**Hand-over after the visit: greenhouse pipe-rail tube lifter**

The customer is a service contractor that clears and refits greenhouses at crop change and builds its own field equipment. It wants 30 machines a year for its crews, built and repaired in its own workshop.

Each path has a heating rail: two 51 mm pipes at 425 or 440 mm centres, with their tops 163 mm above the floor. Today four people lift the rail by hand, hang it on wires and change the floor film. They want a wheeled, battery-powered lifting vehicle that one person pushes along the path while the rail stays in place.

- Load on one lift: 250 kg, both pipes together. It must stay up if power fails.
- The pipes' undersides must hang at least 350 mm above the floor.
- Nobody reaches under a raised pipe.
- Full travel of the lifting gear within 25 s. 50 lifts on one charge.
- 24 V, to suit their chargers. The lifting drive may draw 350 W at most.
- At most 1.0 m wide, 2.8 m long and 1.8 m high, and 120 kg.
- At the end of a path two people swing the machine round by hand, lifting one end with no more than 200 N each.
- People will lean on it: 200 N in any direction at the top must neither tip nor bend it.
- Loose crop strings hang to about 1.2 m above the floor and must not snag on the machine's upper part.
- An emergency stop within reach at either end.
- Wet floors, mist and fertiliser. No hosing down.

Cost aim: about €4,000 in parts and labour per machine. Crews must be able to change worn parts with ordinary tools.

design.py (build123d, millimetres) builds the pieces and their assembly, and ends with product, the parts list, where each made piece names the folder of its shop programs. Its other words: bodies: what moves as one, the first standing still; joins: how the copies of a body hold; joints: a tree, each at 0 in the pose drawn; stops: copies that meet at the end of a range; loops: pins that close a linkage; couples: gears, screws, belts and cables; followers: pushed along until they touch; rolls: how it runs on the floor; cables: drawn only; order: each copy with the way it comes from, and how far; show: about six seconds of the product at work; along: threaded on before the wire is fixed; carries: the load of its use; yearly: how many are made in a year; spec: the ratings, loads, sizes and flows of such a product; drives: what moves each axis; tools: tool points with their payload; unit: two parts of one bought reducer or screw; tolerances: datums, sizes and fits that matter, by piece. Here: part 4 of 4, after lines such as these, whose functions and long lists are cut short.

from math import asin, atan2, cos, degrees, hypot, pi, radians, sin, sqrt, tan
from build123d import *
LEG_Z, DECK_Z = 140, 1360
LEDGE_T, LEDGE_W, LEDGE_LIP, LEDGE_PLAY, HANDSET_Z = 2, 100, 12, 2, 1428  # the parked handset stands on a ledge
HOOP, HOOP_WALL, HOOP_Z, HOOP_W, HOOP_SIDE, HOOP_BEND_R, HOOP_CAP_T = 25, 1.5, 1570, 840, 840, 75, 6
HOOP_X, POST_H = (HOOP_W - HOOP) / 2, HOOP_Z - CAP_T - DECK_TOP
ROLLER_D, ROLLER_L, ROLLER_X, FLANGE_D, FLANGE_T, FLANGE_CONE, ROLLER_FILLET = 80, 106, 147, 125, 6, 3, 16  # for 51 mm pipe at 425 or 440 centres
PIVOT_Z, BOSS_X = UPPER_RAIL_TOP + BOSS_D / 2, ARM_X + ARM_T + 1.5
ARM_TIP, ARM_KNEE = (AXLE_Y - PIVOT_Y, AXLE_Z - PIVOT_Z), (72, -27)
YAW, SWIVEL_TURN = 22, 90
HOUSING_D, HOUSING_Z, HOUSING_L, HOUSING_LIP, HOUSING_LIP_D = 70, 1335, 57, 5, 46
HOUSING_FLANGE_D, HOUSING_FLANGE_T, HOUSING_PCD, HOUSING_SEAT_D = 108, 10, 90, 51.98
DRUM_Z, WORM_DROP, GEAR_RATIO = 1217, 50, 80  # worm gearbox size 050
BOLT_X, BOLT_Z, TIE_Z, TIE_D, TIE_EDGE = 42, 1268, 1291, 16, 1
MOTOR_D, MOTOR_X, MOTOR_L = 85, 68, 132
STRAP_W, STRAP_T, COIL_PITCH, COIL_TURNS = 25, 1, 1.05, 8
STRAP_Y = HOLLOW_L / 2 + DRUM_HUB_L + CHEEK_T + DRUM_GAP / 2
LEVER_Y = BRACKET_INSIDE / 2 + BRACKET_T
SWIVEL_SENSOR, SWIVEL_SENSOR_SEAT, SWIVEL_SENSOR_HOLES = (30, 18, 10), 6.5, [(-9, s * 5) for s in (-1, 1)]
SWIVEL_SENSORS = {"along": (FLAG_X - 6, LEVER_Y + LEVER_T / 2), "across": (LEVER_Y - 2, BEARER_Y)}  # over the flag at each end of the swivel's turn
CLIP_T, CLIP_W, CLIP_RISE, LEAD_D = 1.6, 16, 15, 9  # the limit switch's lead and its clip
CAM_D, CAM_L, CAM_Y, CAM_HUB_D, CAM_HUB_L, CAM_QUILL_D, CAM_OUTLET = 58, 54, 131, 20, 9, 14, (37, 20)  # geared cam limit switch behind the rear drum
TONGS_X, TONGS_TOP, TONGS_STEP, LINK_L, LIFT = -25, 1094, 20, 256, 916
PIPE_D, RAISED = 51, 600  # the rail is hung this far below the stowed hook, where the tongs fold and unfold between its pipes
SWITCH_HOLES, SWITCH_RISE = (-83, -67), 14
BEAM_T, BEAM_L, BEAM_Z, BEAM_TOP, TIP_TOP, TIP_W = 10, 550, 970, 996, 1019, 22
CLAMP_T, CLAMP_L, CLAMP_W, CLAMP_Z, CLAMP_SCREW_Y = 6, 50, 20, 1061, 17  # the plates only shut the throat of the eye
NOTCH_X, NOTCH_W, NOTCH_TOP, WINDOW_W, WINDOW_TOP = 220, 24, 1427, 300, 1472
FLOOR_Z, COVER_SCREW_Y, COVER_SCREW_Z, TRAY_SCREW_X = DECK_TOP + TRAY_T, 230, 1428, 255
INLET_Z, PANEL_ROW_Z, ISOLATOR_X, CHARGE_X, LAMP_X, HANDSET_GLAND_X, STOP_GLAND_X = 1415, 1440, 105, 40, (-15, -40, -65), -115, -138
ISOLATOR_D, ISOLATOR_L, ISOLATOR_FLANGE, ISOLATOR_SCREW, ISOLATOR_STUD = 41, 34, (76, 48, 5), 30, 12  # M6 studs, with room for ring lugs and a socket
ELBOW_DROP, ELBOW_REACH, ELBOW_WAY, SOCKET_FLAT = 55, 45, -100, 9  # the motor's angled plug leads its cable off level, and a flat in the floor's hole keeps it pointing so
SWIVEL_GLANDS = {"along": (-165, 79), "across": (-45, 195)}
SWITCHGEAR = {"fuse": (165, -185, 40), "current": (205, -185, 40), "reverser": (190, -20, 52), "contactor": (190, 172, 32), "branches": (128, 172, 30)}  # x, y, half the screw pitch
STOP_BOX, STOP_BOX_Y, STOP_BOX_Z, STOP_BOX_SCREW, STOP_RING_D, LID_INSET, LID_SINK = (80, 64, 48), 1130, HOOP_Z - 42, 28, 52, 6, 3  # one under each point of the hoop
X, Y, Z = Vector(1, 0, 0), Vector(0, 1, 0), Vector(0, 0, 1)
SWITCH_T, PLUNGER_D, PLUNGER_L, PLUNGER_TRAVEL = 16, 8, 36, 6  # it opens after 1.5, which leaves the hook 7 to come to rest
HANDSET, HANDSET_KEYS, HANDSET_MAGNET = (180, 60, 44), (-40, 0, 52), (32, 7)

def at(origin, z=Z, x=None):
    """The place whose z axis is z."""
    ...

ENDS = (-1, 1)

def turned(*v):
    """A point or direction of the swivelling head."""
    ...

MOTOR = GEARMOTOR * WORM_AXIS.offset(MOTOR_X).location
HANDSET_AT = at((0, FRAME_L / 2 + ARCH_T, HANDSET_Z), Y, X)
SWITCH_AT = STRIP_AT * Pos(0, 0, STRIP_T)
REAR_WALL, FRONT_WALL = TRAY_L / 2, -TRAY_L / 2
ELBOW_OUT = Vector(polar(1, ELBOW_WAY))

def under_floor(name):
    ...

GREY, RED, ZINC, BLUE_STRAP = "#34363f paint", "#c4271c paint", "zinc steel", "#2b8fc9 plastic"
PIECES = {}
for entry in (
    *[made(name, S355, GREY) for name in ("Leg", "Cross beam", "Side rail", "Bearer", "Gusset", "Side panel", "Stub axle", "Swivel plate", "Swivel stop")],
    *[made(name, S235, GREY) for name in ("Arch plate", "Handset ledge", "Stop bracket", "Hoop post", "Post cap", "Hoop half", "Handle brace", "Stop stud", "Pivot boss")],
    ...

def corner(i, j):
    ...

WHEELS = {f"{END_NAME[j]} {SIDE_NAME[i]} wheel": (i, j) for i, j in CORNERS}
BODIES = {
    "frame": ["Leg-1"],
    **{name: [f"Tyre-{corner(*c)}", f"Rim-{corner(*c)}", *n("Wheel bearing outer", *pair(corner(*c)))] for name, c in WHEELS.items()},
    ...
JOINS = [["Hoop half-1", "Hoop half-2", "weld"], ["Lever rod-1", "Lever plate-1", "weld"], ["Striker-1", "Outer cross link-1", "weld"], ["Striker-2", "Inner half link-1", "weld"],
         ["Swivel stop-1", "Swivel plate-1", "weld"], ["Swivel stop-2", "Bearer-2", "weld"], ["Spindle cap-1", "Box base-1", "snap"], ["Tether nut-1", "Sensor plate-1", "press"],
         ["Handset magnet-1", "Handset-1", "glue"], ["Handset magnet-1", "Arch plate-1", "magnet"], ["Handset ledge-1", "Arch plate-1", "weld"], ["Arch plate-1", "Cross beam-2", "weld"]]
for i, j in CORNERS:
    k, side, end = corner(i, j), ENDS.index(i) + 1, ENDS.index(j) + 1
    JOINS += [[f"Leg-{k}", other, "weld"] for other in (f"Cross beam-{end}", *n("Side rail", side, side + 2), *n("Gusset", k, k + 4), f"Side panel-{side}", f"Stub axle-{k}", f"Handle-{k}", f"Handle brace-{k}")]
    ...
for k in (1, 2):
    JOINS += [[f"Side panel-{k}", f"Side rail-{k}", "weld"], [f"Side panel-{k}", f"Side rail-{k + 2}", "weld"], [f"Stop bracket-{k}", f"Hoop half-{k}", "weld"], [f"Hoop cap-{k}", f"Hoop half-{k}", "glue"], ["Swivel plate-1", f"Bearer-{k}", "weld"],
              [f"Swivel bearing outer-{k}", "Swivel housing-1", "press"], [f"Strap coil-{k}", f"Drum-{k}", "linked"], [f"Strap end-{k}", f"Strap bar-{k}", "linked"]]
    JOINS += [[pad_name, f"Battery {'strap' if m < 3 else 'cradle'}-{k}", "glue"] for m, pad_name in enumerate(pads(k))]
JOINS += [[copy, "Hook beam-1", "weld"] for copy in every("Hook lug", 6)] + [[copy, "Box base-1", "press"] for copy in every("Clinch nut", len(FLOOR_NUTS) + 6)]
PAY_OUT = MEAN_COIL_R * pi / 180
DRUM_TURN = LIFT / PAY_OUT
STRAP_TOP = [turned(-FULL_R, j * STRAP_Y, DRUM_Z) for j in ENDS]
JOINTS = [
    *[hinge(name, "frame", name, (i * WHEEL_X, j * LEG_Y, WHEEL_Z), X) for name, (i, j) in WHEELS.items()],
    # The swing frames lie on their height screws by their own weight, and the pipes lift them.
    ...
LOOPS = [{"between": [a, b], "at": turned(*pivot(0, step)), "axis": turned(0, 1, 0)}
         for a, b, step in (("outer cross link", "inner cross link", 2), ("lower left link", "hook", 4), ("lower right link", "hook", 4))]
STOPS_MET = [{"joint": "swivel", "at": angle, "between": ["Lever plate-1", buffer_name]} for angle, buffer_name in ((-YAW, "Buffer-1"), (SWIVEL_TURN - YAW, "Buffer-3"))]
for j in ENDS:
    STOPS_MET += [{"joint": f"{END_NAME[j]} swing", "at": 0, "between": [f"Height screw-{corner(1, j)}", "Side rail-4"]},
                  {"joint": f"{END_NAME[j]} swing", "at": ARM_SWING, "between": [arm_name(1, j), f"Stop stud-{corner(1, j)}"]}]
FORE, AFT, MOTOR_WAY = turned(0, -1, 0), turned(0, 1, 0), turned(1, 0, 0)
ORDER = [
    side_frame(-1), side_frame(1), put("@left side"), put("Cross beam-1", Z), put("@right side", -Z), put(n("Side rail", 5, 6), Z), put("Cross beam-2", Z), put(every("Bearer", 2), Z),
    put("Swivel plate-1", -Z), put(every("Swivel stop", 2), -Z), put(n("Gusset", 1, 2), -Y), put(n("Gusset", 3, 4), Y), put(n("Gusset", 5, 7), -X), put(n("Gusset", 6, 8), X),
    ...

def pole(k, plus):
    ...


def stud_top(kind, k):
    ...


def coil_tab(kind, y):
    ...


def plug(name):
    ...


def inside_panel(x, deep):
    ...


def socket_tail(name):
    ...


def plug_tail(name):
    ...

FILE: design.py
def sensor_tail(name):
    return Vector(*SWIVEL_SENSORS[name], DECK_Z) - (SWIVEL_SENSOR[0] / 2, 0, SWIVEL_SENSOR[2] / 2)


def to_stop(j):
    """From the battery box, under the hoop's left side, to the stop button at its point."""
    z, tip = HOOP_Z - 5, HOOP_SIDE + HOOP_X
    return [((-280, j * 480, 1500), (-0.5, j, 0.5)), *[((-HOOP_X, j * y, z), Y * j) for y in (640, 800)], *[((-x, j * (tip - x), z), X + Y * j) for x in (350, 190)],
            *[((-STOP_BOX[0] / 2 - x, j * (STOP_BOX_Y + 20), STOP_BOX_Z), X) for x in (24, -5)]]


def cable(d, finish, *points):
    """points: (place, direction) on the frame, or (body, place, direction)."""
    return {"d": d, "finish": finish, "through": [[p[0] if len(p) == 3 else "frame", Vector(p[-2]), Vector(p[-1]).normalized()] for p in points]}


PLUS, MINUS, LEAD = "red rubber", "black rubber", "grey rubber"
LOOM_Z = FLOOR_Z + 60
CLIP_AT = turned(-BOLT_X, -LEVER_Y - CLIP_T - LEAD_D / 2, TIE_Z + CLIP_RISE)
BOOT = (MOTOR * Pos(0, 31 + 36 * cos(radians(25)), MOTOR_L + 15 - 36 * sin(radians(25)))).position
SWITCH_GLAND = SWITCH_AT * at((SWITCH_HOLES[0] - 36, SWITCH_RISE, SWITCH_T / 2), X)
ISOLATOR_IN, ISOLATOR_OUT = (inside_panel(ISOLATOR_X + s * ISOLATOR_STUD, ISOLATOR_L + 12) for s in (1, -1))

# Supply rails
#   24 V traction: two 12 V 18 Ah batteries in series, 14 A at rated load, 30 A fuse, 4 mm2. Battery plus, fuse, current sensor, isolator, main contactor, reversing contactor, motor, reversing contactor, battery minus.
#   24 V control: from the isolator's output through a 3 A blade fuse to the board's 2 A fuse, 0.8 A while the hook moves, 0.75 mm2. It passes all three stop buttons in series before it reaches any coil.
#   5 V logic and current sensor: regulator on the board, 30 mA.
# Loads and inputs
#   Hoist motor: reversing contactor, motor socket, 2 x 4 mm2 cable to the boot. The brake's coil lies across the brushes, so its springs hold the worm whenever a contactor drops.
#   Contactor coils: three MOSFETs on the board, plug "coils".
#   Current sensor: plug "amps". Above 17 A (125 % of the rated load) for 0.1 s after the start, the board drops both contactors and allows only lowering.
#   Limit switch: plug "switch", in series with the up coil.
#   Cam switch: plug "cams". The top cam is in series with the limit switch, however the tongs tilt. The bottom cam is in series with the down coil and leaves two turns on the drums.
#     The third cam opens at the hanging height.
#   Swivel sensors: plugs "along" and "across". The up coil draws current only with the beam along the rail, or square across it and below the third cam; the controller has no part in this.
#   Stop buttons, front and rear in series: plug "stop". Handset with up, down and third stop: plug "handset". Lamps: plug "lamps". Charge socket: across the battery, through a 7.5 A blade fuse.
CABLES = [
    *[cable(STRAP_T, BLUE_STRAP, ("drums", top, -Z), ("head", top - Z * 10, -Z), ("hook", turned(TONGS_X - STRAP_T / 2, j * STRAP_Y, CLAMP_Z + CLAMP_W), -Z)) for j, top in zip(ENDS, STRAP_TOP)],
    cable(5, MINUS, (pole(1, False), Y), (pole(2, True), Y)),
    cable(5, PLUS, (pole(1, True), X), (stud_top("fuse", 1), -Z)),
    cable(5, PLUS, (stud_top("fuse", 0), Z), (stud_top("current", 0), -Z)),
    cable(5, PLUS, (stud_top("current", 1), Z), ((232, -100, LOOM_Z), Y), ((232, 200, LOOM_Z), Y), ((165, 225, LOOM_Z - 10), -X), (ISOLATOR_IN, Y)),
    cable(5, PLUS, (ISOLATOR_OUT, -Y), ((150, 190, FLOOR_Z + 105), X + Z - Y), (stud_top("contactor", 0), -Z)),
    cable(5, PLUS, (stud_top("contactor", 1), Z), ((196, 60, FLOOR_Z + 115), -Y), (stud_top("reverser", 0), -Z)),
    cable(5, MINUS, (pole(2, False), X), (stud_top("reverser", 1), -Z)),
    cable(5, MINUS, (stud_top("reverser", 2), Z), ((138, -14, FLOOR_Z + 112), Y * 0.8 - X), (socket_tail("motor") - Y * 4, -Z)),
    cable(5, PLUS, (stud_top("reverser", 3), Z), ((148, -6, FLOOR_Z + 130), Y * 0.7 - X), (socket_tail("motor") + Y * 4, -Z)),
    # The motor's cable hangs in a forward bow, which is its slack for the swivel: 240 long
    cable(12, MINUS, ((under_floor("motor") * Pos(ELBOW_REACH, 0, ELBOW_DROP)).position, ELBOW_OUT), ((94, -95, 1343), (0.35, -0.8, -0.45)),
          ("head", turned(164, -53, 1295), turned(0.2, 0.5, -0.85)), ("head", BOOT, turned(0.42, 0, -0.9))),
    cable(4, PLUS, (stud_top("contactor", 0), -X), (stud_top("branches", 2), -Z)),
    cable(3, PLUS, (stud_top("branches", 3), Z), ((112, 74, LOOM_Z + 25), -X - Y * 0.3), ((-90, 72, LOOM_Z + 25), -X), (plug("supply"), -Z)),
    cable(3, MINUS, (pole(2, False), -Y), ((0, 62, FLOOR_Z + 110), -X), (plug("supply") - Y * 3, -Z)),
    cable(5, LEAD, (plug("coils") + Y * 4, Z), ((-60, 58, LOOM_Z), X), ((100, 62, LOOM_Z), X), ((154, 125, FLOOR_Z + 40), Y), (coil_tab("contactor", -8), X)),
    cable(6, LEAD, (plug("coils") - Y * 3, Z), ((0, 10, LOOM_Z + 5), X), (coil_tab("reverser", 10), X)),
    cable(4, LEAD, (plug("amps"), Z), ((-60, -40, LOOM_Z + 10), X), ((110, -32, LOOM_Z + 10), X), ((150, -110, LOOM_Z - 10), X * 0.5 - Y), ((SWITCHGEAR["current"][0], SWITCHGEAR["current"][1] + 31, FLOOR_Z + 15), -Y)),
    cable(6, LEAD, (plug("cams"), Z), ((-40, 30, LOOM_Z + 20), X + Y * 0.3), ((104, 95, LOOM_Z + 10), Y), ((102, 170, LOOM_Z - 5), Y - X * 0.2), (socket_tail("cams"), -Z)),
    cable(6, MINUS, (plug_tail("cams"), -Z), ("head", turned(-10, 235, 1250), -Z), ("head", turned(-55, 220, 1170), -MOTOR_WAY), ("head", turned(-90, 180, 1195), Z),
          ("head", turned(-CAM_D / 2 - CAM_OUTLET[1], CAM_Y + CAM_OUTLET[0], DRUM_Z), MOTOR_WAY)),
    cable(4, LEAD, (plug("along"), Z), ((*SWIVEL_GLANDS["along"], FLOOR_Z + 30), -Z), ((*SWIVEL_GLANDS["along"], DECK_Z + 10), -Z), (sensor_tail("along"), X)),
    cable(4, LEAD, (plug("across"), Z), ((-150, 170, LOOM_Z - 10), X + Y), ((*SWIVEL_GLANDS["across"], FLOOR_Z + 30), -Z), ((*SWIVEL_GLANDS["across"], DECK_Z + 10), -Z),
          ((-15, 150, DECK_Z - 5), X * 0.5 - Y), (sensor_tail("across"), X)),
    cable(5, LEAD, (plug("switch"), Z), (socket_tail("switch"), -Z)),
    cable(LEAD_D, MINUS, (plug_tail("switch"), -Z), ((-55, -122, 1302), X - Y * 0.4), ("head", turned(30, -87, CLIP_AT.Z), AFT),
          ("head", CLIP_AT, -MOTOR_WAY), ("head", turned(-78, -53, 1276), turned(-0.4, 0.1, -0.9)), ("head", turned(-155, -25, 1180), turned(-0.55, 0, -0.83)),
          ("head", turned(-236, -36, 1055), -Z), ("head", turned(-205, -34, 1050), turned(0.8, 0, 0.5)), ("head", SWITCH_GLAND.position, SWITCH_GLAND.z_axis.direction)),
    cable(6.5, MINUS, (plug("stop"), Z), ((-NOTCH_X, -150, INLET_Z + 15), -Y), ((-NOTCH_X, FRONT_WALL + 20, INLET_Z), -Y), ((-NOTCH_X, FRONT_WALL - 25, INLET_Z), -Y), *to_stop(-1)),
    cable(6.5, MINUS, (plug("stop") + Y * 7, Z), ((-215, 120, LOOM_Z + 8), Y), (inside_panel(STOP_GLAND_X, 25), Y), (inside_panel(STOP_GLAND_X, -30), Y), *to_stop(1)),
    cable(6.5, MINUS, (plug("handset"), Z), ((-200, 120, LOOM_Z), Y), (inside_panel(HANDSET_GLAND_X, 25), Y), (inside_panel(HANDSET_GLAND_X, -30), Y), ((-170, 470, HANDSET_Z + 4), Y),
          ((HANDSET_AT * Pos(-HANDSET[0] / 2 - 30, 0, HANDSET[2] / 2)).position, X)),
    *[cable(3, LEAD, (plug("lamps") + Y * 4 * (k - 1), Z), ((-150 + 6 * k, 170, LOOM_Z + 20), Y + X), (inside_panel(x, 22), Y)) for k, x in enumerate(LAMP_X[::-1])],
    cable(4, PLUS, (ISOLATOR_IN, -Y), (stud_top("branches", 0), -Z)),
    cable(3, PLUS, (stud_top("branches", 1), Z), ((102, 185, LOOM_Z), Y), ((70, 215, LOOM_Z - 10), -X), (inside_panel(CHARGE_X + 3, 28), Y)),
    cable(3, MINUS, (inside_panel(CHARGE_X - 3, 28), -Y), ((108, 170, FLOOR_Z + 120), Z - Y), (pole(2, False), -X)),
]

PAYLOAD_KG, CLEAR_OF_PIPES = 250, 60
HUNG_SWING = degrees(asin((BEAM_TOP - RAISED + PIPE_D + ROLLER_D / 2 - PIVOT_Z) / hypot(*ARM_TIP)) - atan2(ARM_TIP[1], ARM_TIP[0]))
product = {
    "name": "Greenhouse pipe-rail lifter",
    "yearly": 30,
    "pieces": PIECES,
    "bodies": BODIES,
    "joins": JOINS,
    "joints": JOINTS,
    "loops": LOOPS,
    "stops": STOPS_MET,
    "couples": [{"follows": "motor", "drive": "hoist", "ratio": GEAR_RATIO, "between": ["Worm-1", "Worm wheel-1"], "unit": True},
                {"follows": "lift", "drive": "hoist", "ratio": PAY_OUT, "cable": True}],  # two flat straps that wind on themselves and carry all the load
    "followers": [{"joint": "limit plunger", "between": ["Switch plunger-1", "Striker-1"], "toward": 1}],
    "rolls": {"along": Y, "wheels": [[name, f"Tyre-{corner(*c)}"] for name, c in WHEELS.items()]},
    "drives": [{"joint": "hoist", "by": ["Motor can-1", "Armature-1"], "rated": 65, "peak": 81, "speed": 112, "brake": True}],  # 1.6 N m x 80 at 53 %, held to the gearbox's rating; the peak is the overload trip
    "tools": [{"on": "Hook beam-1", "at": turned(TONGS_X, 0, BEAM_TOP - 10), "payload_kg": PAYLOAD_KG}],
    "carries": [{"on": ["Hook beam-1"], "newtons": round(9.81 * PAYLOAD_KG)}],
    "tolerances": {"Swivel housing": {"features": [{"at": [HOUSING_SEAT_D / 2, 0, HOUSING_L / 2], "size": "JS7"}]}},  # N7 on the bearings' 52
    "cables": CABLES,
    "order": ORDER,
    "show": [{"move": {"roll": 400, "swivel": -YAW}, "seconds": 1},
             {"move": {"hoist": DRUM_TURN}, "seconds": 1.8},
             {"move": {"swivel": SWIVEL_TURN - YAW}, "seconds": 0.8},
             {"move": {"hoist": RAISED / PAY_OUT, "front swing": HUNG_SWING, "rear swing": HUNG_SWING}, "seconds": 1.6},
             {"move": {"hoist": (RAISED + CLEAR_OF_PIPES) / PAY_OUT}, "seconds": 0.5},
             {"move": {"swivel": -YAW}, "seconds": 0.7},
             {"move": {"hoist": 0}, "seconds": 1.4}],
    "spec": {"grams": 108000,
             "volts": 24, "watts": 350, "use": "vehicle, wet"},
}
